**Desktop 3D printer for two plastics**

**Who and why**
- A regional education authority is equipping its technical colleges by tender. Trained technicians run the machines; students bring the files.
- Teachers want prints in two colours or two plastics from one job, without anyone standing by.

**Volume and price**
- 1,000 a year.
- Middle of the market. The tender weighs price against upkeep over several years.

**What it must do**
- Build at least 200 × 230 × 200 mm (width, depth, height) with both plastics.
- Carry a print of 3 kg.
- Move the print head at 100 mm/s.
- Melt plastics that need up to 260 °C.
- Hold at least 750 g of each plastic on board, and know what is loaded.
- Change an empty supply without tools.
- Clean off drips when it changes plastic.
- The finished print comes out on a removable surface.

**Limits**
- Bench space: 700 wide × 600 deep × 700 mm high, moving parts included.
- At most 45 kg, for two people to lift.
- Indoors, 15 to 30 °C.
- A power cut must not let anything fall.
- Technicians replace worn parts on site with keys and spanners.

**Must fit**
- Filament of 1.75 mm diameter.
- Files from a USB stick.
- An external 24 V supply of 150 W.

**Maker**
- An instrument and light-machinery firm with assembly benches, machining, sheet cutting and bending, and plastics fabrication. Its regular suppliers do moulding, casting, extrusion, springs, gears, finishing and circuit boards.

**Design reasoning**

Axes: x to the right, y to the rear, z up from the bench. Masses of moving groups are estimates until weighed.

**1. What the brief loads**

The head must cover 200 × 230 mm with either nozzle. The lift raises the platform (about 3.7 kg) and a 3 kg print: 6.7 kg, or 66 N. Feeding filament takes up to 50 N. The worst print stands on a front corner of the platform.

**2. The head moves level, the platform only sinks**

A platform that slides front to back is simpler. But its moving mass would grow from 3.7 to 6.7 kg during a job, and a tall print would be shaken at every stroke. So a bridge runs along y, a carriage runs along x on the bridge, and the bed goes down.

Travel is 308 mm in y, 275 in x and 240 in z. The nozzles stand 45 mm apart, so both reach 275 − 45 = 230 mm of width. Of the y travel, 269 mm lies over the pad, and 265 of that is for printing; the rest takes the tips across a wiper at the rear.

**3. The frame is also the guideway**

A sheet-steel cabinet would need separate guides, aligned inside it. At 2 mm it also weighs 15.7 kg/m², against 7.1 for 6 mm acrylic. I use Ø12 hardened shafts in milled aluminium corners instead: four posts and eight frame rods. The upper side rods guide the bridge, the rear posts guide the bed, and two more shafts carry the carriage.

Diameter follows from sag. With the carriage at one end, about 3 kg (30 N) rests on one side rod, free over 392 mm. If the corners merely support it, it sags 30 × 392³ / (48 × 210,000 × 1,018) = 0.18 mm; fully clamped, a quarter of that. A Ø8 rod would sag five times as much, 0.22 to 0.9 mm, which is over the 0.2 mm first layer.

**4. Driving the bridge from both sides**

Each bridge end is 84 mm long and the rods are 462 apart, so a belt on one side would rack the bridge. A Ø8 cross shaft drives a belt on each side.

- Each motor gives 0.275 N m in running. On a 20-tooth, 2 mm pulley (6.37 mm radius) that is 43 N.
- Bridge and carriage, about 4.5 kg, need 13.5 N at 3 m/s².
- At 40 mm a turn, 100 mm/s is 2.5 turns a second.
- The front idlers sit on eccentrics, which take up 8 mm of belt.

**5. A lift that stays up**

A belt lift on the same pulley needs 66 N × 6.37 mm = 0.42 N m, more than the motor gives, and it drops without power. A Tr10 × 2 screw at 30% efficiency lifts 2π × 0.275 × 0.3 / 0.002 = 259 N and holds by friction. It stands on a ball on the motor shaft. The coupling's lower hub passes the weight to a thrust bearing.

Screws at all four corners would hold the bed more stiffly, but that takes three more of them, driven in step. I hang it from the rear posts on two arms that meet under the pad. With the print on a front corner, the two long ball bushes share about 15 N m, and the nearer one takes about 12. Over 40 mm of its length that is 300 N at each end. The rating of 657 N is for a load spread over the whole bush, so about half of it counts at an end, and the margin is small.

**6. A pad that lifts off**

The acrylic pad rests on 11 rubber bumpers. A magnet pulls its foot across a 1 mm gap with about 40 N, and the pad lifts by an edge. Three sprung M5 bolts level the 4 mm aluminium plate beneath. Stop screws act on the bed's rigid housings, so the bed can't be driven up into the tips.

The pad isn't heated. At roughly 0.4 W/cm², its 798 cm² would take 320 W, twice the supply.

**7. Feeding at the head, melting below it**

Feed motors on the frame would lighten the carriage. But filament with 0.25 mm of play in a tube that turns through about 540° loses 2.4 mm at each reversal. The motors therefore ride on the carriage. A 5.2 mm radius toothed wheel gives 0.275 / 0.0052 = 53 N in running, little more than the 50 N needed, so the drag of spool and tube must stay small; that is to be tested. Above 3 N the feed needs a geared motor. A spring of 29 N on a 41.5 : 15.5 lever pinches the filament with 78 N.

The stainless barrel has a neck 6 mm long, Ø4 outside and Ø2 inside. It passes about 5 W at 260 °C. Above it the barrel lies in the carriage, which has a heat sink and fan. The PTFE liner starts inside that cooled seat.

**8. Filament beside the bed**

The bridge ends set the frame's width, which leaves a strip on each side of the pad. A 62 mm thick cartridge stands in each. The coil, Ø165 × 52 mm, holds about 900 g. Each cartridge carries a memory chip, and a rib in its bay lets it seat one way round only. It lifts 80 mm, moves back about 20 and leaves by the side window.

**9. Lines that follow two axes**

An upright energy chain bends in one vertical plane, so the head would need two in series. One chain on its side follows both axes. It runs above the rims and swings about 80 mm past the right side. Its end links tilt up 4° against sag. A smaller chain serves the motor on the bridge.

**10. A case that floats**

Acrylic grows more than the steel frame: over the 302 mm from a panel's middle to its screws and 20 K, by 0.35 mm. The panel screws clamp sleeves, and the holes leave 0.3 mm around them, so they must grow from 6.6 to 7 mm.

**11. Stopping and lifting**

The power switch is at the rear, where a hand doesn't find it in time. A red emergency stop therefore stands in the front, under the window. Such a button isn't made to break the supply's 6.3 A, so each of its two contacts holds a relay on the main board, and either relay cuts the whole 24 V line. The screw holds the bed then too. Once the button is released, the printer waits for a new start.

Under the lower rim there are only 6 mm, too little for fingers. So the base plate has four ears, two on each side, and each carries a bow handle 30 mm clear of the case. A quarter of the machine's 37.7 kg is 92 N; 36 mm outside the case it puts about 6 MPa in an ear 144 mm long and 5 mm thick.

**Making it**

- Shafts: bought ground, cut and chamfered; the posts are also tapped.
- Corners, carriage, bridge ends, bed housings: milled 6061, because bores in several directions must agree.
- Rims, base, arms, print plate: laser-cut aluminium, so their shapes stay flat.
- Case: one acrylic sheet, cut, then bent hot at both front corners.
- Discs, caps, barrels, tips: turned.
- Cartridges, spools, bays: moulded ABS with draft. At 2,000 to 4,000 of each a year, the tools are justified.
- Bought: motors, belts, bushes, screw and nut, fans, heaters, chains, driver modules, bow handles, emergency stop.

**Putting it together**

1. Stack lower rim, discs and base plate, with Z motor, main board and handles; add the lower rods and posts.
2. Fit the floor and bays.
3. Lower the bed over the rear posts, then add its pad and front bar.
4. Build bridge, carriage and upper rods on the bench, and set them on the posts.
5. Fit rear panel and waste box, then lower the case over everything. The emergency stop goes into its front afterwards, because it wouldn't pass the upper front rod; its nut is reached through the window.

For service, a jet slides out downward after one clamp screw is loosened and its leads are unplugged. A hatch opens over the main board.

**Check against the brief**

- Build space: met, 230 × 265 × 240 mm.
- 3 kg print: lift met; the bushes' wear with the print on a front corner is to be tested. At the pad's very front edge it bends the plate about 0.6 mm, three first layers, so the plate needs a rib there; accuracy there is to be tested.
- 100 mm/s: the drives have the force; print quality is to be tested.
- 260 °C: to be tested, above all the cold end.
- 750 g each: met, about 900 g of PLA. In ABS this coil weighs about 755 g, but the Ø196 spool holds more. Loaded plastic known: met.
- Tool-free supply change: met. Removable surface: met at the size asked for; a print of nearly full height and depth must come off the pad first, because the bridge is in its way.
- Drips: a sprung wiper and a waste box; to be tested.
- Two plastics in one job, unattended: each has its jet, but the idle tip stands equally low. Whether it scrapes or soils the print is to be tested.
- Bench space: about 640 × 536 × 606 mm with the chain moving, without the supply's plug, the USB stick and the guards. Met by estimate without these; plug and stick may together stand out 85 mm from the 515 mm deep case, and the chain's swing and sag are to be tested.
- Mass: 37.7 kg, which leaves 7.3 kg for the guards; to be weighed with them. Two people lift it by the four handles on the base. The top rims sit on cemented acrylic and aren't handles. Before release the rims must be tested to hold the whole machine, because hands will go there all the same.
- Room temperature: the panels have play for 17 K as drawn. Whether the case stays within that at 30 °C with its guards shut is to be tested, and so is the motor drivers' cooling.
- Power cut: met by the screw, since a load can't turn it below 50% efficiency.
- Hand tools: met, but renewing the ball bushes or the short X motor belt means opening the upper frame.
- Filament and USB: met, with Ø2 tube bores and a type A socket.
- 150 W: heaters take 80 W and fans 7.6 W, leaving 62 W for five motors and the electronics; to be tested.
- Price and upkeep: not costed; both must be worked out before the tender.

Weak spots, all still open:

- Guards for the hands: missed. The windows and top are open, and hands must stay out while the bed moves. Before release the windows, the top and its chain need guards that stop the motors when opened; the model doesn't have them. The tips stay hot after a stop and need a warning sign. To be worked out are a hood round the chain's swing, doors that still let prints and cartridges out without tools, and their switches. The guards must fit the bench space, and cooling must be tested with them shut.
- An unheated pad suits plastics that warp little. The authority must be asked whether it prints others, which need heat and a larger supply.
- If a tip is caught, the drive's 61 N peak on a 33 mm lever puts 340 MPa in the barrel's neck, so it needs cold-drawn bar. On a diagonal both drives pull, which makes 480 MPa: the bar must be ordered for that, or the motors' current lowered.
- The bed hangs from one side. A 3 kg print at the pad's centre tips it about 0.1 mm at mid-height through post bending. If prints show it, the rear posts must be thicker.

design.py (build123d, millimetres) builds the pieces and their assembly, and ends with product, the parts list, where each made piece names the folder of its shop programs. Its other words: bodies: what moves as one, the first standing still; joins: how the copies of a body hold; joints: a tree, each at 0 in the pose drawn; stops: copies that meet at the end of a range; couples: gears, screws, belts and cables; followers: pushed along until they touch; springs: their two ends; cables: drawn only; order: each copy with the way it comes from, and how far; show: about six seconds of the product at work; carries: the load of its use; yearly: how many are made in a year; spec: the ratings, loads, sizes and flows of such a product; drives: what moves each axis; tools: tool points with their payload. Part 1 of 5:

FILE: design.py
"""Two-jet filament printer."""
import math
from collections import namedtuple

from build123d import *

# Case and rims
HALF = 257.5
HEIGHT = 598
CASE_T, CASE_BEND = 6, 6
CASE_Z0, CASE_Z1 = 26, 553
INSIDE = HALF - CASE_T
FRONT_WINDOW = (348, 147.5, 424, 12)  # width, sill, lintel, corner radius
SIDE_WINDOW = (350, 152, 423, 3)
RIM_T, RIM_W, RIM_R = 5, 55, 8
DISC_D, DISC_T, DISC_BORE, CAP_T, CAP_STEM, CAP_THREAD = 44, 4.5, 10.2, 6, 10, 12
FOOT_D, FOOT_H = 40, 6
HANDLE_X, HANDLE_Y, HANDLE_PITCH, HANDLE_H, HANDLE_T = HALF + 36, 132, 120, 50, 12  # two people lift by four bow handles
EAR_X, EAR_L = HALF + 45, 144  # the base plate's ears, on which they stand
LAYER = RIM_T + DISC_T
Z_BASE = FOOT_H + LAYER
Z_FRAME = Z_BASE + LAYER
Z_DECK = CASE_Z1
Z_CAP = Z_DECK + 2 * LAYER
PANEL_PLAY, SLEEVE_D, SLEEVE_FLANGE, SLEEVE_T = 0.2, 6, 10, 0.8  # the panel screws clamp sleeves, on which the acrylic floats
FLOOR_T, FLOOR_LEG = 6, 45
Z_FLOOR = Z_BASE + RIM_T + FLOOR_LEG + FLOOR_T
USB_X, USB_W, USB_L, USB_H, USB_PITCH = -188, 40, 26, 11, 30  # USB type A socket for the stick
INLET_X, SWITCH_X, INLET_Z = -60, -185, 54  # supply socket and switch in the rear panel
STOP, STOP_LINE, STOP_PRESS, STOP_H = (150, 110), (150, -213), 4, 17  # emergency stop in the front (x, z), and where its lead passes the floor (x, y)

# Rod frame
POST, ROD, ROD_CHAMFER, POST_THREAD = 231, 12, 0.8, 18
Z_LOW, Z_HIGH, Z_POST_TOP = 37, 426, 438
ROD_END = 8  # from a post's axis to the end of a frame rod
CORNER_R, LUG, LUG_ANGLE, LUG_LEAD = 16, INSIDE - PANEL_PLAY - POST, 30, 1.5  # two lugs on each corner reach out to the panels
LOBE_L, LOBE_W, LOBE_SET, BLEND = 35, 20, 25, 6.5
LOW_H, LOW_SET = 24, 7.5
HIGH_Z0, HIGH_Z1, LOBE_Z0, LOBE_Z1, HIGH_SET = -22, 46, -12, 13, -14  # from the upper rods' level
CHEEK = 9  # flat that carries the cross shaft's bearing or an idler
BUSH_D, BUSH_L, LONG_BUSH_L, ROD_PASS = 21, 30, 57, 14  # LM12UU and LM12LUU ball bushes
END_LOCK, CAR_LOCK, HOUSING_LOCK = 20, 44, 15  # a set screw keeps each bush in its H7 bore

# Belts: 2 mm round-tooth, 10 wide, on 20-tooth pulleys
BELT_PITCH, BELT_W, BELT_BACK, BELT_LAND = 2, 10, 0.38, 0.25
BELT_TOOTH = ((0.22, 0.7), (0.48, 0.47), (0.68, 0))
TEETH = 20
PITCH_R = TEETH * BELT_PITCH / (2 * math.pi)
BELT_R = PITCH_R + BELT_BACK
PULLEY_D, PULLEY_HUB, PULLEY_FACE = 16, 7, 11
PULLEY_MID = PULLEY_HUB + 1 + PULLEY_FACE / 2
IDLER_L = 14
GRIP, GROOVE_W, GROOVE_H, GROOVES = 0.65, 1.4, 1.3, 11  # toothed jaws

# Steppers: side, length, hole square, pilot, its height, shaft, its length, front cap, rear cap, corner
Nema = namedtuple("Nema", "side length holes pilot boss shaft reach front rear corner")
NEMA17 = Nema(42.3, 48, 31, 22, 2, 5, 24, 8, 9, 4.5)
NEMA23 = Nema(56.4, 41, 47.14, 38.1, 1.6, 6.35, 21, 5, 14, 4)
SHAFT_FLAT = 0.5
HOLDING = 0.55  # N m of either size, with 2 A in both phases
BEARING_SEAT, BEARING_W, BEARING_RELIEF, RELIEF_L = 15.99, 5, 14, 17  # 688 bearing; in the front corners the relief takes an eccentric's stem
THROW, ECCENTRIC_L, ECCENTRIC_LOCK = 2, 16, 2  # the X idlers' eccentrics, drawn at their slack end, take up 8 mm of belt
SWITCH_PITCH, SWITCH_T, SWITCH_PIN, SWITCH_FREE, SWITCH_PUSH = 9.5, 6.4, -2.5, 8.9, 0.8  # 20 x 10 microswitch: trips at 0.5, bottoms at 1
SWITCH_SET = SWITCH_FREE - SWITCH_PUSH
STRIKER, STRIKER_THREAD = 3, 11  # each switch is struck by an M3 bolt, which is set 1 in or out so that it trips 0.3 before the stop, and then locked

# X axis: the bridge
END_IN, END_OUT, END_HALF, END_TOP, END_R = -31.5, 14, 42, 15, 10  # from the X rod's axis
X_TRAVEL = POST - LOBE_L - END_HALF
Z_CRADLE, CRADLE_T, CRADLE_R, CRADLE_TOP, CRADLE_OUT = 404, 1.2, 20, 432, 16
CRADLE_NOTCH, CRADLE_SCREWS = 22, [(-19, -16), (-19, 16)]
END_BOTTOM = Z_CRADLE + CRADLE_T - Z_HIGH
TOWER_IN = -10
X_BELT, SHAFT_D = 214, 8
Z_SHAFT = Z_HIGH + END_TOP + BELT_R
X_JAW, X_JAW_SCREWS = (-23, 10, 26, 6), [(-4, -7), (-4, 7)]  # from, to, length, thickness
X_MOTOR_FACE, X_MOTOR_LEAN, X_MOTOR_C = 208, 8, 65
X_MOTOR_Y = POST - X_MOTOR_C * math.sin(math.radians(X_MOTOR_LEAN))
X_MOTOR_Z = Z_SHAFT + X_MOTOR_C * math.cos(math.radians(X_MOTOR_LEAN))
X_BRACKET_SCREWS = [(3, -8), (3, 8)]
BRACKET_T = 3

# Y axis: the carriage
Y_RODS, Z_Y_RODS, Y_ROD_END = 32, 419, -12
CAR_HALF, CAR_DEEP, CAR_R, Z_CAR = 62, 45, 12, 433
Y_TRAVEL = POST + END_IN - CAR_HALF
Z_SKIRT, SKIRT_HALF, SKIRT_R = 403, 55, 21
SKIRT_SCREWS = [(x, y) for x in (-22.5, 22.5) for y in (-12, 12)]
Y_BELT, Z_Y_BELT, Y_MOTOR_X = -30, 463, 227
Z_Y_PLATE, Y_PLATE_T, Y_PLATE_SCREWS = 478, 5, [(x, y) for x in (-4, 8) for y in (19, 36)]
Y_POST_X, Y_POST_W, Y_POST_SCREWS, Y_JAW_PITCH, Y_JAW_T = -22, 26, [(-7, -28), (7, -28)], 17, 5
Y_SWITCH = (-CAR_HALF + STRIKER + SWITCH_SET, -36)
Fan = namedtuple("Fan", "side deep holes hole flange bore hub")
FAN60, FAN40 = Fan(60, 25, 50, 4.3, 3.5, 57, 29), Fan(40, 10, 32, 4.3, 5, 38, 20)
FAN_PLATE_T, FANS = 2, [(-33, -50), (33, -50)]
TAB_X, TAB_Y, TAB_TILT, TAB_FAN, TAB_L = 38, 18, 15, 23, 45  # tab of the small fan behind the jets
SINK_AT, SINK_H, SINK_BASE, SINK_FINS = (30, -41), 11, 3, 11  # 40 x 40 heat sink under a fan: with it the carriage is the jets' cold end
SINK_SCREWS = [(s * FAN40.holes / 2, FAN40.holes / 2) for s in (-1, 1)]

# Feeds and jets, from the filament's axis at the top of the carriage
JET_PITCH = 45
STATIONS = [-JET_PITCH, 0, JET_PITCH]
JETS = STATIONS[:2]
FILAMENT, Z_TIP = 1.75, 371
WHEEL_MODULE, WHEEL_TEETH, WHEEL_L, WHEEL_SET = 0.4, 24, 14, 10
WHEEL_R = WHEEL_MODULE * (WHEEL_TEETH + 2) / 2
WHEEL_X, NIP_Z, ROLLER_X = WHEEL_R + FILAMENT / 2, 29, -5 - FILAMENT / 2
FEED_X0, FEED_X1, FEED_FRONT, FEED_FACE, FEED_BACK = -16, 28, -20.5, 5, 11
FEED_FOOT, FEED_TOP = 9, 51
LEDGE = (-5.5, 8, -11, 41, 61)  # left, right, front, underside, top
FEED_SCREWS, TIE_SCREW = [(-6, -16.5), (6, -16.5)], (14, 8)
PIVOT = (WHEEL_X - NEMA17.holes / 2, NIP_Z - NEMA17.holes / 2)
LEVER_Y, LEVER_T, LEVER_X0, LEVER_X1, LEVER_OPEN = -3, 6, -13, -7, 3
TENSION_Z, FEED_SPRING = 55, (7, 1, 13.5)  # outside, wire, fitted length: 29 N, which pinches the filament with 78 N
BARREL_D, BARREL_THREAD, NECK_D, NECK_L = 8, 6, 4, 6
LINER_D, LINER_FOOT, LINER_BORE = 4, 16, 4.2  # the PTFE begins 4 inside the carriage, where the barrel is cold
MOUTH_TOP, MOUTH_D, MOUTH_H, MOUTH_STUB, MOUTH_THREAD, FUNNEL_D, FUNNEL_ANGLE = 23, 7.8, 6, 4, 6, 7, 30  # it ends 6 under the nip
TIP_D, TIP_FLANGE, TIP_CONE, TIP_L, TIP_STUB, NOZZLE = 12, 13, 1.5, 12, 9, 0.5
TIP_GAP = 1  # between its shoulder and the block: the tip is tightened hot against the barrel's end, with a spanner on the block
MELT_D, MELT_END, TIP_PIN = 2, 1.65, 2.5
BLOCK_X0, BLOCK_X1, BLOCK_W, BLOCK_H, HEATER_X, SENSOR_X = -9, 13, 20, 14, 7.5, -6
Z_BLOCK = Z_TIP + TIP_L + TIP_GAP
Z_BARREL = Z_TIP + TIP_L + TIP_STUB
TIE_T, HEAD_LEG, HEAD_BOARD, HEAD_AT = 6, 6, (86, 42), (-16, 36)

# Z axis: the bed
Z_PAD, Z_STROKE = 178, 240
Z_UP, FIRST_LAYER = Z_TIP - Z_PAD, 0.2  # at the stop the pad just touches the tips: they are aligned on it there, and it can't be driven into them
Z_STOP_Y, Z_STOP_THREAD = 11, 13  # a stop screw hangs behind each rear post and meets the Z housing
Z_DOWN = Z_UP - Z_STROKE
BED_X, PAD_W, PAD_L, PAD_T, REST_H = -JET_PITCH / 2, 280, 285, 6, 1
BED_FRONT, BAR_W, BAR_T, BAR_BEVEL, BAR_SCREW = -210, 40, 6, (1.7, 3), (128, -177)
PLATE_T, Z_PLATE = 4, Z_PAD - PAD_T - REST_H
WING_X, WING_Y0, WING_Y1 = 223, 98, 228
CUP_Y, CUP_D, CUP_H, Z_CUP, PLATE_HOLE = -78, 38, 14, 136, 30
CUP_NECK, CUP_BORE, CUP_FLOOR, CUP_FLANGE, CUP_FLANGE_T, CUP_PITCH = 32, 28, 4, 51, 3, 43
CUP_SCREWS = [(BED_X + s * CUP_PITCH / 2, CUP_Y) for s in (-1, 1)]
REST_RING = [(-29, 11), (29, 11), (0, -31)]  # three rests round the foot take the magnet's pull, so that it doesn't dish the pad
RESTS = [(BED_X + x, y) for x in (-112, 0, 112) for y in (-150, -30, 90) if (x, y) != (0, -30)] + [(BED_X + x, CUP_Y + y) for x, y in REST_RING]
MAGNET_D, MAGNET_H, MAGNET_STUD, MAGNET_GAP, KEEPER_T = 20, 6, 8, 1, 2  # across the gap it pulls with about 40 N, all of it on the rests
PAD_FOOT_D, PAD_FOOT_LAND, PAD_FOOT_TAPER = CUP_BORE - 0.3, 7, 12  # only the land locates it; the taper lets the pad be lifted by an edge
Z_MAGNET = Z_CUP + CUP_FLOOR + MAGNET_H
Z_PAD_FOOT = Z_MAGNET + MAGNET_GAP + KEEPER_T
ARM_T, Z_ARM0, Z_ARM1, ARM_TAPER = 6, 121, 162, 12
ARM_ANGLE = {1: 41.5, -1: 35.5}  # right, left: the arms meet under the middle of the pad
HOUSING_R, HOUSING_LUG, HOUSING_SCREW, Z_ARM_SCREWS = 15, 32, 22, (128, 154)
ARM_PIN_D, ARM_PIN_L, ARM_PINS = 4, 16, [(14, 126), (14, 157)]  # spring pins set each arm square on its housing
Z_HOUSING = Z_FRAME + LOW_H - Z_DOWN
BEAM_Y, BEAM_HALF, BEAM_SCREW = 236, 211, 203
LEVEL_S, LEVEL_IN, LEVEL_PITCH, Z_LEVEL, LEVEL_BLOCK = 80, 11, 24, 154, (36, 20, 12)
NOSE_Y0, NOSE_Y1, NOSE_H, NOSE_BOLT, NOSE_SCREWS, NOSE_WELL = -58, -20, 23, -42, (14, 34), 10
LEVEL_SPRING = (11.5, 1.4, Z_PLATE - PLATE_T - Z_LEVEL)  # 50 N; each bolt sets 2 up or down
FRONT_SPRING = (14, 2, LEVEL_SPRING[2] + NOSE_WELL)  # 130 N against the 40 N of plate and print that it carries
SCREW_Y, SCREW_D, LEAD = 196, 10, 2  # Tr10 x 2
Z_SCREW_TOP = 372  # so that the nut runs the whole 240
Z_MOTOR, Z_MOTOR_PLATE, Z_CHEEK, CHEEK_T, MOUNT_HALF, MOUNT_PITCH = 84, 8, 96, 6, 29, 30
Z_THRUST, THRUST_D, THRUST_H, COUPLING_D, COUPLING_L, COUPLING_HUB = 88, 14.3, 5, 25, 25, 8
PIVOT_BALL, CENTRE_HOLE = 6, 5  # the screw stands on a ball on the motor's shaft, so the coupling's leaves carry torque only
Z_NUT, NUT_FLANGE, NUT_D, NUT_L, NUT_PITCH = 166, 4, 20, 15, 34
NUT_BRACKET, NUT_SCREWS = (42, 6, 10, 140), [(-12, 151), (12, 151)]  # width, shelf, leg, foot level
Z_SWITCH_X, Z_SWITCH_Y, Z_SWITCH_T, Z_SWITCH_SCREWS = -207, -11, 2, [(-20, 2), (-30, 2)]
Z_STRIKE = 176  # top of the Z striker, on the left housing: homing doesn't follow the sprung plate, so the levelling bolts set the gap

# Waste box and wiper
BOX_X, BOX_W, BOX_Y0, BOX_Y1, BOX_T = 84, 120, 140, 222, 3
Z_BOX0, Z_BOX1, Z_BOX_POST, BOX_POSTS, BOX_POST_THREAD, KEYHOLE = 100, 355, 362, 96, 9, 13
BOX_TAB, BOX_TAB_DEEP, BOX_PLAY = 60, 5, 0.75  # the tab stands in a slot in the floor
WIPER_W, WIPER_H, WIPER_T, WIPER_RAMP, WIPER_PITCH, WIPER_GIVE = 55, 30, 6, 3, 24, 3
WIPER_SCREW_Z, REAR_RAMP = 6, (2, 30)  # its width and angle, for the way back
Z_WIPER = Z_TIP + TIP_CONE - 1 - WIPER_H  # its edge stands 1 under the jets' flanges
SLIDER_W, SLIDER_BACK, SLIDER_Z0, SLIDER_Z1, WIPER_SPRING = 34, 3, 2, 16, (8, 0.6, 24)
WIPER_GUIDE = (50, 21)  # width and height of the box's wall behind the blade
ADJUSTER_Y = 180

# Cartridges
CART_X, CART_Y, CART_R, CART_HALF = (-201, 164), -80, 110, 31
WALL, DRAFT, ROOT_R = 2, 1.5, 0.7
HUB_D, RECESS, RECESS_W, RECESS_ARC = 54, 7, {1: 25, -1: 10}, (2, 44)  # the recess is wide in the half and narrow in the lid
CROWN_SLOT = (62, 12, 2)  # angle, length, width
CART_SCREWS = [(-97, -97), (97, -97), (0, -13)]  # two corners and the hub
BOSS_PILOT, BOSS_THREAD, BOSS_SPIGOT, BOSS_WELL = 2.3, 9, 1.5, 6.6  # for 2.9 tapping screws
KEY_Y, KEY_L, KEY_H = -55, 16, 12  # a rib in the bay enters a slot in the cartridge; turned round, it stands 9 high on the rib
OUTLET_Y, CHIP_WINDOW = 85, (14, 10)
SPOOL_D, SPOOL_HALF, COIL_D = 196, 28, 165
SPOOL_WALL, FLASH_TRAP = 3, (1, 1.5)  # keeps the weld's bead out of the running bore
BAY_H, BAY_WALL, BAY_RIB, BAY_PITCH, BAY_PLAY = 40, 2.5, 3, 140, 0.5
COLLET_D, COLLET_BORE, COLLET_L, OUTLET_D, OUTLET_FUNNEL = 8, 7.9, 5.5, 2, 4.4  # a push-in collet under each bay grips its tube
Z_CART = Z_FLOOR + BAY_WALL + BAY_RIB + CART_R
BAY_SCREWS = [(x, CART_Y + y) for x in CART_X for y in (-BAY_PITCH / 2, BAY_PITCH / 2)]
FLOOR_SCREWS = [(-20, -190), (-20, 0), (-170, 190), (165, 150)]

# Display
Z_BEZEL, BEZEL, BEZEL_T, BEZEL_R, BEZEL_EDGE = 488, 113, 4, 9, 2
SCREEN, SCREEN_Z, LCD = (57, 34), 11, (68, 46)
BUTTON_Z, BUTTON_D, LAMP_X = -30, 11, -11
SPIGOT, SPIGOT_PITCH, BEZEL_FACE = 90, 78, 1.5
BEZEL_ROOM = BEZEL_T + CASE_T - BEZEL_FACE

# Boards and lines
BOARD_T = 1.6
MAIN_BOARD, MAIN_AT, MAIN_LEG = (180, 120), (-70, 80), 8
MAIN_HOLES = [(x, y) for x in (-85, 0, 85) for y in (-55, 55)]
HATCH, HATCH_LEG, STUD = (186, 126), 35, 6  # over the main board, its fuse and its current trimmers
HATCH_HOLES = [(x, y) for x, y in MAIN_HOLES if x]
HEAD_HOLES = [(x, y) for x in (-39, 39) for y in (-17, 17)]
DISPLAY_BOARD, CHIP_BOARD = (100, 100), (20, 14)
Z_MAIN = Z_BASE + RIM_T + MAIN_LEG
Z_TIE = Z_CAR + FEED_TOP + TIE_T
Z_HEAD = Z_TIE + HEAD_LEG
HARNESS_D, LEAD_D, TUBE_D, TUBE_BEND = 7, 4, 4, 40
LINES_X, LINE_PITCH, LINE_Y = -120, 13, INSIDE - HARNESS_D / 2 - 0.2
LINES = [LINES_X + k * LINE_PITCH for k in range(-2, 3)]
COMB_L, COMB_W, COMB_T, COMB_PITCH, COMB_SLOT, Z_COMBS = 80, 9.5, 6, 70, (8.5, 7.5), (364, 470)
FLOOR_NOTCHES = (9, 15, 9, 9, 9)  # deeper for the tubes, which are still in their bend there
Chain = namedtuple("Chain", "inside wall radius")
HEAD_CHAIN, LEAD_CHAIN = Chain(15, 2.5, 38), Chain(7, 2, 28)  # energy chains: one lies on its side above the rims, one stands beside the Y motor
LINK_L, LINK_SCREWS = 24, (10, 19)  # their end links, from the chain's side
HEAD_LINK, LEAD_LINK = (chain.inside + 2 * chain.wall for chain in (HEAD_CHAIN, LEAD_CHAIN))
Z_CHAIN = HEIGHT - HEAD_LINK / 2
CHAIN_LIFT = 4  # degrees: the head chain's end links point up, so that its loop, sagging, still passes over the right rim
CHAIN_WAY = Vector(1, 0).rotate(Axis.Z, CHAIN_LIFT)  # out of their mouths, as on the flat guide and mast
GUIDE_X, GUIDE_Y, GUIDE_T, GUIDE_PITCH, GUIDE_FOOT = -42, 211, 10, 37, 8
MAST_X0, MAST_X1, MAST_Y, MAST_T, MAST_NECK, MAST_LINK, MAST_SCREWS = 18, 38, -22, 6, 555, 65, (22, 34)
LANE_X, LANE_Y, SHELF_Y, SHELF_W, SHELF_T, SHELF_PITCH = 189, -26, 160, 12, 6, 24
Z_SHELF = Z_Y_PLATE + Y_PLATE_T + 2 * LEAD_CHAIN.radius
CLIP_T, CLIP_H, CLIP_W, REAR_CLIP = 1.2, 2.6, 10, (80, 520)  # a nylon P-clip holds the Y motor's lead to the rear panel
Z_TRAY = 50  # level of the lines under the floor
DRIVERS, DRIVERS_Y, DRIVER_H = {"X": 28, "Y": 47, "Z": 66, "E1": 9, "E2": -10}, 20, 13.7
BLOWER_X, BLOWER_Z, BLOWER_PLATE, BLOWER_PITCH = 26, 22.5, (60, 44, 6), 50  # a fan blows along the row of drivers
BLOWER_Y = MAIN_AT[1] + DRIVERS_Y
DISPLAY_LINE, LOOM_Y = (-205, -246), 66
USB_LINE = (USB_X, -244.5)
MAIN_PLUGS = {"supply": (-68, 46), "switches": (-22, 46), "head": (14, 44), "X motor": (48, 46), "Y motor": (66, 46), "Z motor": (78, 32),
              "display": (-60, -48), "USB": (-30, -48), "bay 1": (-14, -48), "bay 2": (16, -48), "board fan": (81, 6), "stop": (1, -44)}
HEAD_PLUGS = {"harness": (4, -12), "Y switch": (-27, -12), "feed 1": (-33, 2), "feed 2": (33, 2), "jet 1": (-25, 14), "left fan": (-11, 14), "right fan": (-1, 14), "rear fan": (9, 14), "jet 2": (23, 14),
              "sink fan": (28, -12)}
DISPLAY_PLUG, CONTACT_PITCH = (15, -42), 3.6

# The sample print
BALL_AT, BALL_D, STAND_D, STAND_H = (BED_X, -10, 268), 172, 90, 14

X, Y, Z = Vector(1, 0, 0), Vector(0, 1, 0), Vector(0, 0, 1)
ON = (Align.CENTER, Align.CENTER, Align.MIN)
PITCHES = {2: 0.4, 3: 0.5, 4: 0.7, 5: 0.8, 6: 1}
CLEAR = {2: 2.4, 3: 3.4, 4: 4.5, 5: 5.5, 6: 6.6}
CORNERS = [(1, 1), (-1, 1), (-1, -1), (1, -1)]


def square(pitch, centre=(0, 0)):
    return [(centre[0] + sx * pitch / 2, centre[1] + sy * pitch / 2) for sx, sy in CORNERS]


def rect(x0, x1, y0, y1, r=0, mode=Mode.ADD):
    with Locations(((x0 + x1) / 2, (y0 + y1) / 2)):
        if r:
            RectangleRounded(abs(x1 - x0), abs(y1 - y0), r, mode=mode)
        else:
            Rectangle(abs(x1 - x0), abs(y1 - y0), mode=mode)


def block(x0, x1, y0, y1, z0, z1, mode=Mode.ADD):
    with Locations(((x0 + x1) / 2, (y0 + y1) / 2, (z0 + z1) / 2)):
        Box(abs(x1 - x0), abs(y1 - y0), abs(z1 - z0), mode=mode)


def holes(points, d):
    with Locations(*points):
        Circle(d / 2, mode=Mode.SUBTRACT)


def drill(points, way, d, depth):
    with Locations(*[Plane(p, z_dir=way) for p in points]):
        Cylinder(d / 2, depth, align=ON, mode=Mode.SUBTRACT)


def blind(points, way, d, depth):
    """A blind hole with the drill's 118 degree point."""
    drill(points, way, d, depth)
    with Locations(*[Plane(Vector(p) + way * depth, z_dir=way) for p in points]):
        Cone(d / 2, 0, 0.3 * d, align=ON, mode=Mode.SUBTRACT)


def sink(points, way, d, mouth):
    """A 90 degree countersink or lead-in at the mouth of a hole of diameter d."""
    with Locations(*[Plane(p, z_dir=way) for p in points]):
        Cone(mouth / 2, d / 2, (mouth - d) / 2, align=ON, mode=Mode.SUBTRACT)


def seat(points, way, d, depth):
    """A reamed or bored seat with its lead-in."""
    drill(points, way, d, depth)
    sink(points, way, d, d + 1)


def tap(points, way, m, depth):
    """A blind thread: the core hole runs three pitches further."""
    drill(points, way, m, depth)
    drill(points, way, m - PITCHES[m], depth + 3 * PITCHES[m])


def turned(profile):
    """A round piece from its half section, (radius, z)."""
    with BuildPart() as piece:
        with BuildSketch(Plane.XZ):
            Polygon(*profile, align=None)
        revolve(axis=Axis.Z)
    return piece.part


def ring(outside, bore, length):
    return turned([(bore / 2, 0), (outside / 2, 0), (outside / 2, length), (bore / 2, length)])


def at_z(points, z):
    return [(x, y, z) for x, y in points]


def arm_axes(side):
    """Where an arm's inner face touches its housing, the way it runs, and the way it faces."""
    a = math.radians(ARM_ANGLE[side])
    along, out = Vector(-side * math.sin(a), -math.cos(a)), Vector(side * math.cos(a), -math.sin(a))
    return Vector(side * POST, POST) + out * HOUSING_R, along, out


def on_arm(side, s, out=0, z=0):
    start, along, facing = arm_axes(side)
    return start + along * s + facing * out + Z * z


def arm_length(side, y=NOSE_Y0):
    start, along, _ = arm_axes(side)
    return (y - start.Y) / along.Y


LEVEL_BOLTS = [tuple(on_arm(side, LEVEL_S, -LEVEL_IN))[:2] for side in (1, -1)] + [(BED_X, NOSE_BOLT)]
Z_LEVEL_SCREW = Z_LEVEL - LEVEL_BLOCK[2] / 2
CHEEK_SCREWS = [(side * (MOUNT_HALF + CHEEK_T / 2), SCREW_Y + y) for side in (-1, 1) for y in (-MOUNT_PITCH / 2, MOUNT_PITCH / 2)]
USB_SCREWS = [(USB_X + x, -HALF + USB_L / 2) for x in (-USB_PITCH / 2, USB_PITCH / 2)]
GUIDE_SCREWS = [(GUIDE_X + x, GUIDE_Y) for x in (-GUIDE_PITCH / 2, GUIDE_PITCH / 2)]
SHELF_SCREWS = [(x, Z_SHELF - SHELF_T / 2) for x in (LANE_X - SHELF_PITCH, LANE_X)]
BLOWER_SCREWS = [(BLOWER_X + BLOWER_PLATE[2] / 2, BLOWER_Y + y) for y in (-BLOWER_PITCH / 2, BLOWER_PITCH / 2)]
BASE_SCREWS = BAY_SCREWS + FLOOR_SCREWS + CHEEK_SCREWS + BLOWER_SCREWS
HANDLES = [(sx * HANDLE_X, sy * HANDLE_Y) for sx, sy in CORNERS]
HANDLE_SCREWS = [(x, y + s * HANDLE_PITCH / 2) for x, y in HANDLES for s in (-1, 1)]
HATCH_SCREWS = [(MAIN_AT[0] + x, MAIN_AT[1] + y) for x, y in HATCH_HOLES]
MAIN_SCREWS = [(MAIN_AT[0] + x, MAIN_AT[1] + y) for x, y in MAIN_HOLES]
HEAD_SCREWS = [(HEAD_AT[0] + x, HEAD_AT[1] + y) for x, y in HEAD_HOLES]
COMB_SCREWS = [(LINES_X + x, z) for z in Z_COMBS for x in (-COMB_PITCH / 2, COMB_PITCH / 2)]
BOX_SCREWS = [(BOX_X + x, Z_BOX_POST) for x in (-BOX_POSTS / 2, BOX_POSTS / 2)]
PANEL_SCREWS = [(s * POST, z) for z in (Z_LOW, Z_HIGH) for s in (-1, 1)]
BAR_SCREWS = [(BED_X + s * BAR_SCREW[0], BAR_SCREW[1]) for s in (-1, 1)]
X_SWITCH_Y = -LOBE_L + STRIKER + SWITCH_SET
Z_SWITCH = Z_STRIKE + Z_UP + SWITCH_SET
STRIKER_RISE = SWITCH_T / 2 + 1  # the head clears the face that its switch lies on
X_STRIKER = Vector(-SWITCH_PIN, END_HALF, LOBE_Z1 + STRIKER_RISE)  # both from the left bridge end's origin
Y_STRIKER = Vector(-END_IN, Y_SWITCH[1] + SWITCH_PIN, Z_CAR + STRIKER_RISE - Z_HIGH)
Z_STRIKER = (Z_SWITCH_X - SWITCH_PIN, POST + Z_SWITCH_Y - SWITCH_T / 2)


# ---------------------------------------------------------------- Case and rims

def rim_outline():
    RectangleRounded(2 * HALF, 2 * HALF, RIM_R)
    RectangleRounded(2 * (HALF - RIM_W), 2 * (HALF - RIM_W), 20, mode=Mode.SUBTRACT)


def make_lower_rim():
    with BuildPart() as rim:
        with BuildSketch():
            rim_outline()
            rect(USB_X - USB_W / 2 - 1, USB_X + USB_W / 2 + 1, -HALF - 5, -HALF + USB_L + 2, 2, Mode.SUBTRACT)
            holes(square(2 * POST), CLEAR[6])
        extrude(amount=RIM_T)
        sink(at_z(square(2 * POST), 0), Z, CLEAR[6], 2.24 * 6)
    return rim.part


def make_base_plate():
    with BuildPart() as plate:
        with BuildSketch():
            RectangleRounded(2 * HALF, 2 * HALF, RIM_R)
            holes(square(2 * POST), CLEAR[6])
            for x, y in HANDLES:
                side = math.copysign(1, x)
                rect(side * (HALF - 20), side * EAR_X, y - EAR_L / 2, y + EAR_L / 2, RIM_R)
            holes(HANDLE_SCREWS, CLEAR[5])
            holes(BASE_SCREWS, CLEAR[4])
            holes(USB_SCREWS + MAIN_SCREWS, 3)
            holes([USB_LINE], 14)
            with Locations((BLOWER_X + 45, BLOWER_Y)), GridLocations(12, 1, 5, 1):  # the drivers' fan draws its air here
                SlotOverall(70, 6, rotation=90, mode=Mode.SUBTRACT)
            with Locations(MAIN_AT), GridLocations(16, 1, 9, 1):  # it leaves here, and by the slit under the case
                SlotOverall(70, 6, rotation=90, mode=Mode.SUBTRACT)
        extrude(amount=RIM_T)
        sink(at_z(BASE_SCREWS, 0), Z, CLEAR[4], 2.24 * 4)
    return plate.part


def line_slot(y0, y1):
    rect(LINES[0] - 6, LINES[-1] + 6, y0, y1, 3, Mode.SUBTRACT)


def make_top_rim():
    with BuildPart() as rim:
        with BuildSketch():
            rim_outline()
            holes(square(2 * POST), CAP_STEM + 0.3)
            holes(GUIDE_SCREWS, 4)
            line_slot(LINE_Y - 16, INSIDE)
        extrude(amount=RIM_T)
    return rim.part


def make_deck():
    """The ring that is cemented into the top of the case and carries the rims."""
    with BuildPart() as deck:
        with BuildSketch():
            RectangleRounded(2 * INSIDE, 2 * INSIDE, CASE_BEND + 1)
            RectangleRounded(2 * (HALF - RIM_W), 2 * (HALF - RIM_W), 20, mode=Mode.SUBTRACT)
            holes(square(2 * POST), CLEAR[5])
            line_slot(LINE_Y - 16, HALF)
        extrude(amount=CASE_T)
    return deck.part


DISC_OUTLINE = [(DISC_D / 2 - 0.3, 0), (DISC_D / 2, 0.3), (DISC_D / 2, DISC_T - 0.3), (DISC_D / 2 - 0.3, DISC_T)]
Z_STEM = 0.5 - 2 * LAYER
CAP_OUTLINE = [(CAP_STEM / 2 - 0.5, Z_STEM), (CAP_STEM / 2, Z_STEM + 0.5), (CAP_STEM / 2, 0), (DISC_D / 2, 0), (DISC_D / 2, CAP_T - 0.5), (DISC_D / 2 - 0.5, CAP_T)]


def make_disc():
    return turned([(DISC_BORE / 2, 0), *DISC_OUTLINE, (DISC_BORE / 2, DISC_T)])


def make_lower_disc():
    """Centred by the corner bolt; a post stands on the upper one of each pair."""
    return turned([(CLEAR[6] / 2, 0), *DISC_OUTLINE, (CLEAR[6] / 2, DISC_T)])


def make_cap():
    with BuildPart() as cap:
        add(turned([(0, Z_STEM), *CAP_OUTLINE, (0, CAP_T)]))
        tap([(0, 0, Z_STEM)], Z, 5, CAP_THREAD)
    return cap.part


def make_case():
    """Front and both sides, bent hot from one sheet."""
    with BuildPart() as case:
        with BuildSketch(Plane.XY.offset(CASE_Z0)):
            rect(-HALF, HALF, -HALF, HALF + 50, CASE_BEND + CASE_T)
            rect(-INSIDE, INSIDE, -INSIDE, HALF + 100, CASE_BEND, Mode.SUBTRACT)
            rect(-2 * HALF, 2 * HALF, HALF, 2 * HALF, mode=Mode.SUBTRACT)
        extrude(amount=CASE_Z1 - CASE_Z0)
        with BuildSketch(Plane.XZ.offset(INSIDE)):
            w, sill, lintel, r = FRONT_WINDOW
            rect(-w / 2, w / 2, sill, lintel, r)
            with Locations((0, Z_BEZEL)):
                RectangleRounded(SPIGOT + 0.6, SPIGOT + 0.6, 5)
            with Locations(STOP):
                Circle(11.2)
        extrude(amount=CASE_T, mode=Mode.SUBTRACT)
        with BuildSketch(Plane.YZ):
            w, sill, lintel, r = SIDE_WINDOW
            rect(-w / 2, w / 2, sill, lintel, r)
            with Locations(*PANEL_SCREWS):
                Circle(CLEAR[SLEEVE_D] / 2)
        extrude(amount=HALF, both=True, mode=Mode.SUBTRACT)
    return case.part


def make_rear_panel():
    with BuildPart() as panel:
        with BuildSketch():
            rect(-INSIDE + 0.3, INSIDE - 0.3, CASE_Z0, CASE_Z1, 1)
            holes(PANEL_SCREWS, CLEAR[SLEEVE_D])
            holes(BOX_SCREWS, CLEAR[4])
            holes(COMB_SCREWS + SHELF_SCREWS, CLEAR[3] + 0.2)
            holes([REAR_CLIP], CLEAR[3])
            holes([(INLET_X, INLET_Z), (SWITCH_X, INLET_Z)], 12.3)
        extrude(amount=CASE_T)
    return panel.part


SLEEVE_BORE, SLEEVE_L = 4.3, CASE_T + PANEL_PLAY
SLEEVE_OUTLINE = [(SLEEVE_D / 2 - 0.3, -SLEEVE_L), (SLEEVE_D / 2, 0.3 - SLEEVE_L), (SLEEVE_D / 2, 0), (SLEEVE_FLANGE / 2, 0), (SLEEVE_FLANGE / 2, SLEEVE_T)]


def make_panel_sleeve():
    """Goes in from outside with its screw, and bears on the corner's lug."""
    return turned([(SLEEVE_BORE / 2, -SLEEVE_L), *SLEEVE_OUTLINE, (SLEEVE_BORE / 2, SLEEVE_T)])


def make_floor():
    edge = INSIDE - 1
    with BuildPart() as floor:
        with BuildSketch():
            RectangleRounded(2 * edge, 2 * edge, 6)
            holes([(-POST, -POST), (POST, -POST)], ROD + 2)
            for side in (-1, 1):  # the Z housings sink through the rear corners
                rect(side * (POST - 45), side * (HALF + 9), POST - 41, HALF + 9, 6, Mode.SUBTRACT)
            reach = MOUNT_HALF + CHEEK_T + 3
            rect(-reach, reach, SCREW_Y - MOUNT_HALF - 2, SCREW_Y + MOUNT_HALF + 2, 1, Mode.SUBTRACT)
            for x, deep in zip(LINES, FLOOR_NOTCHES):  # they keep the lines at the rear panel, out of the bed's way
                with Locations((x, INSIDE)):
                    SlotOverall(2 * deep, COMB_SLOT[0], rotation=90, mode=Mode.SUBTRACT)
            with Locations((DISPLAY_LINE[0], -edge)):
                SlotOverall(20, 9, rotation=90, mode=Mode.SUBTRACT)
            holes(BAY_SCREWS + FLOOR_SCREWS, CLEAR[4])
            holes([(x, CART_Y) for x in CART_X] + [STOP_LINE], 12)
            holes([(x, CART_Y + OUTLET_Y) for x in CART_X], COLLET_D + 2 * WALL + 2)  # a bay lifts out with its tube still in the collet
            rect(BOX_X - BOX_TAB / 2 - BOX_PLAY, BOX_X + BOX_TAB / 2 + BOX_PLAY, BOX_Y0 - BOX_PLAY, BOX_Y0 + BOX_T + BOX_PLAY, 0.5, Mode.SUBTRACT)
            holes([(BOX_X, ADJUSTER_Y)], 6)
            with Locations(MAIN_AT):
                RectangleRounded(HATCH[0] + 1, HATCH[1] + 1, 8.5, mode=Mode.SUBTRACT)
        extrude(amount=FLOOR_T)
    return floor.part


def make_hatch():
    """Lies in the floor, on standoffs that also hold the main board down"""
    with BuildPart() as hatch:
        with BuildSketch():
            RectangleRounded(*HATCH, 8)
            holes(HATCH_HOLES, CLEAR[3] + 0.2)
            holes([(0, -HATCH[1] / 2)], 12)
        extrude(amount=FLOOR_T)
    return hatch.part


def make_comb():
    with BuildPart() as comb:
        with BuildSketch():
            rect(-COMB_L / 2, COMB_L / 2, -COMB_W, 0, 1)
            with GridLocations(LINE_PITCH, 1, len(LINES), 1):
                SlotOverall(2 * COMB_SLOT[1], COMB_SLOT[0], rotation=90, mode=Mode.SUBTRACT)
        extrude(amount=COMB_T)
        drill([(x, 0, COMB_T / 2) for x in (-COMB_PITCH / 2, COMB_PITCH / 2)], -Y, 3, COMB_W)
    return comb.part


def make_tube_guide():
    """Stands on the top rim with the fixed end of the head's chain, where tubes and cables enter it"""
    with BuildPart() as guide:
        with BuildSketch():
            rect(-LINK_L / 2 - 1, LINK_L / 2 + 1, 0, HEIGHT - Z_CAP, 2)
            rect(-GUIDE_PITCH / 2 - 5.5, GUIDE_PITCH / 2 + 5.5, 0, GUIDE_FOOT, 2)
            holes([Vector(LINK_L / 2, Z_CHAIN - Z_CAP) - CHAIN_WAY * s for s in LINK_SCREWS], 3)
        extrude(amount=GUIDE_T)
        drill([(x, 0, GUIDE_T / 2) for x in (-GUIDE_PITCH / 2, GUIDE_PITCH / 2)], Y, CLEAR[4], GUIDE_FOOT)
    return guide.part


def make_chain_shelf():
    """Reaches from the rear panel over the X motor's pulley, with the fixed end of the Y motor's chain"""
    half = SHELF_W / 2
    with BuildPart() as shelf:
        with BuildSketch():
            rect(LANE_X - half, LANE_X + half, SHELF_Y, INSIDE, 1)
            rect(LANE_X - SHELF_PITCH - half, LANE_X + half, INSIDE - SHELF_W, INSIDE, 1)
            holes([(LANE_X, SHELF_Y + s) for s in LINK_SCREWS], 3)
        extrude(amount=SHELF_T)
        tap([(x, INSIDE, SHELF_T / 2) for x, _ in SHELF_SCREWS], -Y, 3, 8)
    return shelf.part


def make_blower_plate():
    """Stands on the base plate at the end of the row of drivers; it lies flat, y is its height"""
    wide, high, t = BLOWER_PLATE
    with BuildPart() as plate:
        with BuildSketch():
            rect(-wide / 2, wide / 2, 0, high, 2)
            holes([(0, BLOWER_Z)], FAN40.bore - 1)
            holes(square(FAN40.holes, (0, BLOWER_Z)), 3)
        extrude(amount=t)
        tap([(s * BLOWER_PITCH / 2, 0, t / 2) for s in (-1, 1)], Y, 4, 9)
    return plate.part


# ---------------------------------------------------------------- Rod frame

def rod(d, length):
    r, c = d / 2, ROD_CHAMFER
    return turned([(0, 0), (r - c, 0), (r, c), (r, length - c), (r - c, length), (0, length)])


POST_L, FRAME_ROD_L, Y_ROD_L = Z_POST_TOP - Z_FRAME, 2 * (POST - ROD_END), 2 * (POST + Y_ROD_END)
SHAFT_L = 2 * (POST - CHEEK + BEARING_W)


def make_post():
    with BuildPart() as post:
        add(rod(ROD, POST_L))
        tap([(0, 0, 0)], Z, 6, POST_THREAD)
    return post.part


def make_frame_rod():
    return rod(ROD, FRAME_ROD_L)


def make_y_rod():
    return rod(ROD, Y_ROD_L)


def make_cross_shaft():
    return rod(SHAFT_D, SHAFT_L)


ECCENTRIC_OUTLINE = [(7.975, 0), (7.975, BEARING_W), (6.95, BEARING_W), (6.95, ECCENTRIC_L - 0.5), (6.45, ECCENTRIC_L)]


def make_idler_eccentric():
    """Sits in a front corner's bearing seat; a key in the idler's screw turns it, and a set screw locks it."""
    with BuildPart() as eccentric:
        add(turned([(0, 0), *ECCENTRIC_OUTLINE, (0, ECCENTRIC_L)]))
        drill([(THROW, 0, 0)], Z, 5, ECCENTRIC_L)
    return eccentric.part


def lug_plan():
    """A lug toward +x, blended into the sleeve."""
    root = X.rotate(Axis.Z, LUG_ANGLE) * CORNER_R
    centre = root.normalized() * (CORNER_R + BLEND)
    tip = Vector(LUG, centre.Y - math.sqrt(BLEND ** 2 - (LUG - centre.X) ** 2))
    with BuildSketch() as lug:
        with BuildLine():
            Line((0, 0), root)
            RadiusArc(root, tip, -BLEND)
            Line(tip, (LUG, 0))
            mirror(about=Plane.XZ)
        make_face()
    return lug.sketch


def corner_plan(hand, lobes):
    """A corner seen from above: the post at the origin, the lobes toward -x (times hand) and -y."""
    with BuildSketch() as plan:
        Circle(CORNER_R)
        if lobes:
            rect(-hand * LOBE_L, 0, -LOBE_W / 2, LOBE_W / 2, 2)
            rect(-LOBE_W / 2, LOBE_W / 2, -LOBE_L, 0, 2)
            web = LOBE_W / 2 + BLEND
            rect(-hand * web, 0, -web, 0)
            with Locations((-hand * web, -web)):
                Circle(BLEND, mode=Mode.SUBTRACT)
            run = math.sqrt(CORNER_R ** 2 - (LOBE_W / 2) ** 2)
            for root in ((-hand * run, LOBE_W / 2, 0), (hand * LOBE_W / 2, -run, 0)):
                fillet(plan.vertices().sort_by_distance(root)[0], BLEND)
            add([lug_plan().rotate(Axis.Z, turn) for turn in (90, 90 - hand * 90)])
    return plan.sketch


def corner_holes(hand, set_z, top):
    for way in (-X * hand, -Y):
        seat([way * LOBE_L], -way, ROD, LOBE_L - ROD_END)
        drill([-way * LUG], way, 4, LUG)  # for the panel's screw
        with Locations(Plane(-way * LUG + Z * (top - LUG_LEAD), x_dir=way.cross(Z), z_dir=Z - way)):  # lead-in for the case
            Box(LOBE_W, 3 * LUG_LEAD, LUG_LEAD, align=ON, mode=Mode.SUBTRACT)
    diagonal = Vector(hand, 1).normalized()
    drill([diagonal * CORNER_R + Z * set_z], -diagonal, 5, CORNER_R)


def make_lower_corner():
    top = LOW_H / 2
    with BuildPart() as corner:
        extrude(corner_plan(1, True), amount=top, both=True)
        seat([Z * top], -Z, ROD, LOW_H)
        corner_holes(1, LOW_SET, top)
        drill([(-LOBE_SET, 0, top), (0, -LOBE_SET, top)], -Z, 5, top)
    return corner.part


def upper_corner(hand):
    with BuildPart() as corner:
        extrude(corner_plan(hand, False).moved(Pos(0, 0, HIGH_Z0)), amount=HIGH_Z1 - HIGH_Z0)
        extrude(corner_plan(hand, True).moved(Pos(0, 0, LOBE_Z0)), amount=LOBE_Z1 - LOBE_Z0)
        block(-hand * CHEEK, -hand * 20, -20, 20, LOBE_Z1, HIGH_Z1, Mode.SUBTRACT)
        seat([Z * HIGH_Z0], Z, ROD, Z_POST_TOP - Z_HIGH - HIGH_Z0)
        corner_holes(hand, HIGH_SET, LOBE_Z1)
        tap([(0, Z_STOP_Y, HIGH_Z0)], Z, 4, Z_STOP_THREAD)
        drill([(-hand * LOBE_SET, 0, 0)], -Z * hand, 5, LOBE_Z1)
        drill([(0, -LOBE_SET, LOBE_Z0)], Z, 5, -LOBE_Z0)
        mouth = [(-hand * CHEEK, 0, Z_SHAFT - Z_HIGH)]  # seat of a 688 bearing or an eccentric
        seat(mouth, X * hand, BEARING_SEAT, BEARING_W)
        drill(mouth, X * hand, BEARING_RELIEF, RELIEF_L)
        drill([(hand * ECCENTRIC_LOCK, 0, HIGH_Z1)], -Z, 5, HIGH_Z1 + Z_HIGH - Z_SHAFT)
        if hand > 0:
            tap(at_z(X_BRACKET_SCREWS, HIGH_Z1), -Z, 4, 9)
        else:
            drill([(x, X_SWITCH_Y, LOBE_Z1) for x in (-SWITCH_PITCH / 2, SWITCH_PITCH / 2)], -Z, 2, LOBE_Z1)
            drill([(-x, y, LOBE_Z0) for x, y in Z_SWITCH_SCREWS], Z, 3, -LOBE_Z0)
    return corner.part


def make_upper_corner_right():
    return upper_corner(1)


def make_upper_corner_left():
    return upper_corner(-1)


def angle_section(x0, z0, x1, z1, t):
    """A bent angle: the heel at (x0, z0), its legs to x1 and z1, inner radius t."""
    sx, sz = math.copysign(1, x1 - x0), math.copysign(1, z1 - z0)
    rect(x0, x1 + sx * 20, z0, z1 + sz * 20, 2 * t)
    rect(x0 + sx * t, x1 + sx * 40, z0 + sz * t, z1 + sz * 40, t, Mode.SUBTRACT)
    rect(x0, x1, z0, z1, mode=Mode.INTERSECT)


def make_x_motor_bracket():
    """Stands on the rear right corner; the origin is on that corner's axis"""
    heel, y, z, s = X_MOTOR_FACE - BRACKET_T - POST, X_MOTOR_Y - POST, X_MOTOR_Z - Z_HIGH - HIGH_Z1, NEMA23.side / 2
    with BuildPart() as bracket:
        with BuildSketch(Plane.XZ.offset(-y - s)):
            angle_section(heel, 0, CORNER_R - 1, z + s + 1, BRACKET_T)
        extrude(amount=2 * s)
        block(heel, CORNER_R, y - s, -CORNER_R, 0, z - s - 2, Mode.SUBTRACT)
        with BuildSketch(Plane.YZ.offset(heel)):
            with Locations((y, z)):
                SlotCenterToCenter(2, NEMA23.pilot + 0.4, rotation=90)
            with Locations(*square(NEMA23.holes, (y, z))):
                SlotCenterToCenter(2, CLEAR[4], rotation=90)
        extrude(amount=BRACKET_T, mode=Mode.SUBTRACT)
        drill(at_z(X_BRACKET_SCREWS, 0), Z, CLEAR[4], BRACKET_T)
    return bracket.part


def make_z_switch_bracket():
    """Hangs under the rear left corner"""
    level, x = Z_SWITCH - Z_HIGH - LOBE_Z0, Z_SWITCH_X + POST
    with BuildPart() as bracket:
        with BuildSketch(Plane.YZ.offset(CORNER_R + 0.5)):
            angle_section(Z_SWITCH_Y, 0, LOBE_W / 2 - 2, level - 4, Z_SWITCH_T)
        extrude(amount=LOBE_L - CORNER_R - 0.5)
        drill([(x + dx, Z_SWITCH_Y, level) for dx in (-SWITCH_PITCH / 2, SWITCH_PITCH / 2)], Y, 2, Z_SWITCH_T)
        drill([(-x, y, 0) for x, y in Z_SWITCH_SCREWS], -Z, CLEAR[3], Z_SWITCH_T)
    return bracket.part


# ---------------------------------------------------------------- Bridge

def bridge_end(hand, towers):
    """The origin is on the X rod's axis; hand 1 is the right end"""
    with BuildPart() as end:
        block(hand * END_IN, hand * END_OUT, -END_HALF, END_HALF, END_BOTTOM, END_TOP)
        fillet(end.edges().filter_by(Axis.X).group_by(Axis.Z)[0], END_R)
        for y0, y1, top in towers:
            block(hand * TOWER_IN, hand * END_OUT, y0, y1, END_TOP, top - Z_HIGH)
        seat([Y * END_HALF], -Y, BUSH_D, 2 * END_HALF)  # reamed through, so that both bushes run in line
        for way in (Y, -Y):
            drill([X * hand * END_IN + way * END_LOCK], X * hand, 5, -END_IN)
        seat([(hand * END_IN, y, Z_Y_RODS - Z_HIGH) for y in (-Y_RODS, Y_RODS)], X * hand, ROD, Y_ROD_END - END_IN)
        drill([(hand * (END_IN + 9), y, END_TOP) for y in (-Y_RODS, Y_RODS)], -Z, 5, END_TOP + Z_HIGH - Z_Y_RODS)
        drill([(hand * x, y, END_TOP) for x, y in X_JAW_SCREWS], -Z, 4, END_TOP)
        tap([(hand * x, y, END_BOTTOM) for x, y in CRADLE_SCREWS], Z, 4, 8)
        if hand > 0:
            tap(at_z(Y_PLATE_SCREWS, Z_Y_PLATE - Z_HIGH), -Z, 4, 12)
        else:
            tap([(0, Y_BELT, Z_Y_BELT - IDLER_L / 2 - Z_HIGH)], -Z, 5, 12.5)
            tap([X_STRIKER], -Y, 3, STRIKER_THREAD)
            tap([Y_STRIKER], -X, 3, STRIKER_THREAD)
    return end.part


def make_bridge_end_right():
    return bridge_end(1, [(14, END_HALF, Z_Y_PLATE)])


def make_bridge_end_left():
    return bridge_end(-1, [(-END_HALF, -18, Z_Y_BELT - IDLER_L / 2), (18, END_HALF, Z_HIGH + END_TOP + 7)])


def trough(flat, r, height):
    rect(-flat - r, flat + r, 0, 3 * height, r)
    rect(-flat - r + CRADLE_T, flat + r - CRADLE_T, CRADLE_T, 4 * height, r - CRADLE_T, Mode.SUBTRACT)
    rect(-100, 100, 0, height, mode=Mode.INTERSECT)


def make_cradle():
    with BuildPart() as cradle:
        with BuildSketch(Plane.YZ.offset(END_IN)):
            trough(Y_RODS, CRADLE_R, CRADLE_TOP - Z_CRADLE)
        extrude(amount=CRADLE_OUT - END_IN)
        with BuildSketch(Plane.YZ.offset(-CRADLE_NOTCH / 2)):  # lets the X rod and the corners' lobes in
            for s in (-1, 1):
                with Locations((s * Y_RODS, CRADLE_R)):
                    Polygon(*[(0, 0), (s * 30 * math.sin(0.92), -30 * math.cos(0.92)), (s * 30, 30), (0, 30)][::s], align=None)
        extrude(amount=CRADLE_NOTCH, mode=Mode.SUBTRACT)
        drill(at_z(CRADLE_SCREWS, 0), Z, CLEAR[4], CRADLE_T)
    return cradle.part


def jaw_grooves(x0, x1):
    """The belt's channel and the grooves for its teeth, across x."""
    block(x0, x1, -50, 50, 0, GRIP, Mode.SUBTRACT)
    with BuildSketch() as grooves:
        with Locations(((x0 + x1) / 2, 0)), GridLocations(1, BELT_PITCH, 1, GROOVES):
            SlotOverall(x1 - x0, GROOVE_W)
    extrude(grooves.sketch, amount=GROOVE_H, mode=Mode.SUBTRACT)


def make_x_jaw():
    x0, x1, length, t = X_JAW
    with BuildPart() as jaw:
        with BuildSketch():
            rect(x0 - 2, x1, -length / 2 + 2, length / 2 - 2, 1)
            holes(X_JAW_SCREWS, CLEAR[4])
        extrude(amount=t)
        jaw_grooves(X_BELT - POST - BELT_W / 2 - 1, X_BELT - POST + BELT_W / 2 + 1)
    return jaw.part


def make_y_jaw():
    with BuildPart() as jaw:
        with BuildSketch():
            RectangleRounded(Y_JAW_PITCH + 7, GROOVES * BELT_PITCH, 1)
            holes([(-Y_JAW_PITCH / 2, 0), (Y_JAW_PITCH / 2, 0)], 3)
        extrude(amount=Y_JAW_T)
        jaw_grooves(-BELT_W / 2 - 1, BELT_W / 2 + 1)
    return jaw.part


def make_y_motor_plate():
    """Its slots tension the Y belt; its ear carries the moving end of the lead's chain"""
    x, s = Y_MOTOR_X - POST, NEMA17.side / 2 + 1
    with BuildPart() as plate:
        with BuildSketch():
            rect(x - s, x + s, Y_BELT - s, Y_BELT + s, 4)
            rect(TOWER_IN - 3, END_OUT + 3, Y_BELT, END_HALF, 4)
            rect(LANE_X - POST - SHELF_W / 2, x, LANE_Y, LANE_Y + LINK_L, 2)
            holes([(LANE_X - POST, LANE_Y + s) for s in LINK_SCREWS], 3)
            holes([(x, Y_BELT)], NEMA17.pilot + 0.3)
            holes(square(NEMA17.holes, (x, Y_BELT)), CLEAR[3] + 0.2)
            with Locations(*Y_PLATE_SCREWS):
                SlotCenterToCenter(3, CLEAR[4], mode=Mode.SUBTRACT)
        extrude(amount=Y_PLATE_T)
    return plate.part


# ---------------------------------------------------------------- Carriage

CAR_BOTTOM, CAR_TOP = Z_SKIRT + CRADLE_T - Z_Y_RODS, Z_CAR - Z_Y_RODS

def make_carriage():
    """Three stations, of which the Duo fills two; the origin lies between the rods"""
    with BuildPart() as car:
        block(-CAR_HALF, CAR_HALF, -CAR_DEEP, CAR_DEEP, CAR_BOTTOM, CAR_TOP)
        fillet(car.edges().filter_by(Axis.X).group_by(Axis.Z)[0], CAR_R)
        seat([(CAR_HALF, y, 0) for y in (-Y_RODS, Y_RODS)], -X, BUSH_D, 2 * CAR_HALF)
        for s in (-1, 1):
            drill([(s * CAR_LOCK, y, CAR_TOP) for y in (-Y_RODS, Y_RODS)], -Z, 3, CAR_TOP)
        seat([(x, 0, CAR_BOTTOM) for x in STATIONS], Z, BARREL_D, CAR_TOP - CAR_BOTTOM)  # the barrels slide in with heat-sink paste
        drill([(SINK_AT[0] + x, SINK_AT[1] + y, CAR_TOP) for x, y in SINK_SCREWS], -Z, 3, CAR_TOP)
        tap([(x + dx, y, CAR_TOP) for x in STATIONS for dx, y in FEED_SCREWS], -Z, 3, 8)
        drill([(Y_POST_X + x, y, CAR_TOP) for x, y in Y_POST_SCREWS], -Z, 4, CAR_TOP)
        drill([(Y_SWITCH[0], Y_SWITCH[1] + y, CAR_TOP) for y in (-SWITCH_PITCH / 2, SWITCH_PITCH / 2)], -Z, 2, CAR_TOP)
        tap(at_z(SKIRT_SCREWS, CAR_BOTTOM), Z, 3, 8)
    return car.part


def make_skirt():
    with BuildPart() as skirt:
        with BuildSketch(Plane.YZ):
            trough(CAR_DEEP - CAR_R, SKIRT_R, CRADLE_TOP - Z_SKIRT)
        extrude(amount=SKIRT_HALF, both=True)
        drill([(x, 0, 0) for x in STATIONS], Z, BARREL_D + 3, CRADLE_T)
        drill(at_z(SKIRT_SCREWS, 0), Z, CLEAR[3], CRADLE_T)
    return skirt.part


TAB = Location((TAB_X, TAB_Y, -FAN_PLATE_T), (-TAB_TILT, 0, 0)) * Location((0, TAB_FAN, FAN_PLATE_T))  # underside of the tab, at its fan
FAN_SCREW, FAN_SINK = 5.2, 7


def fan_cutout(fan):
    Circle(fan.bore / 2 - 1, mode=Mode.SUBTRACT)
    holes(square(fan.holes), FAN_SCREW)
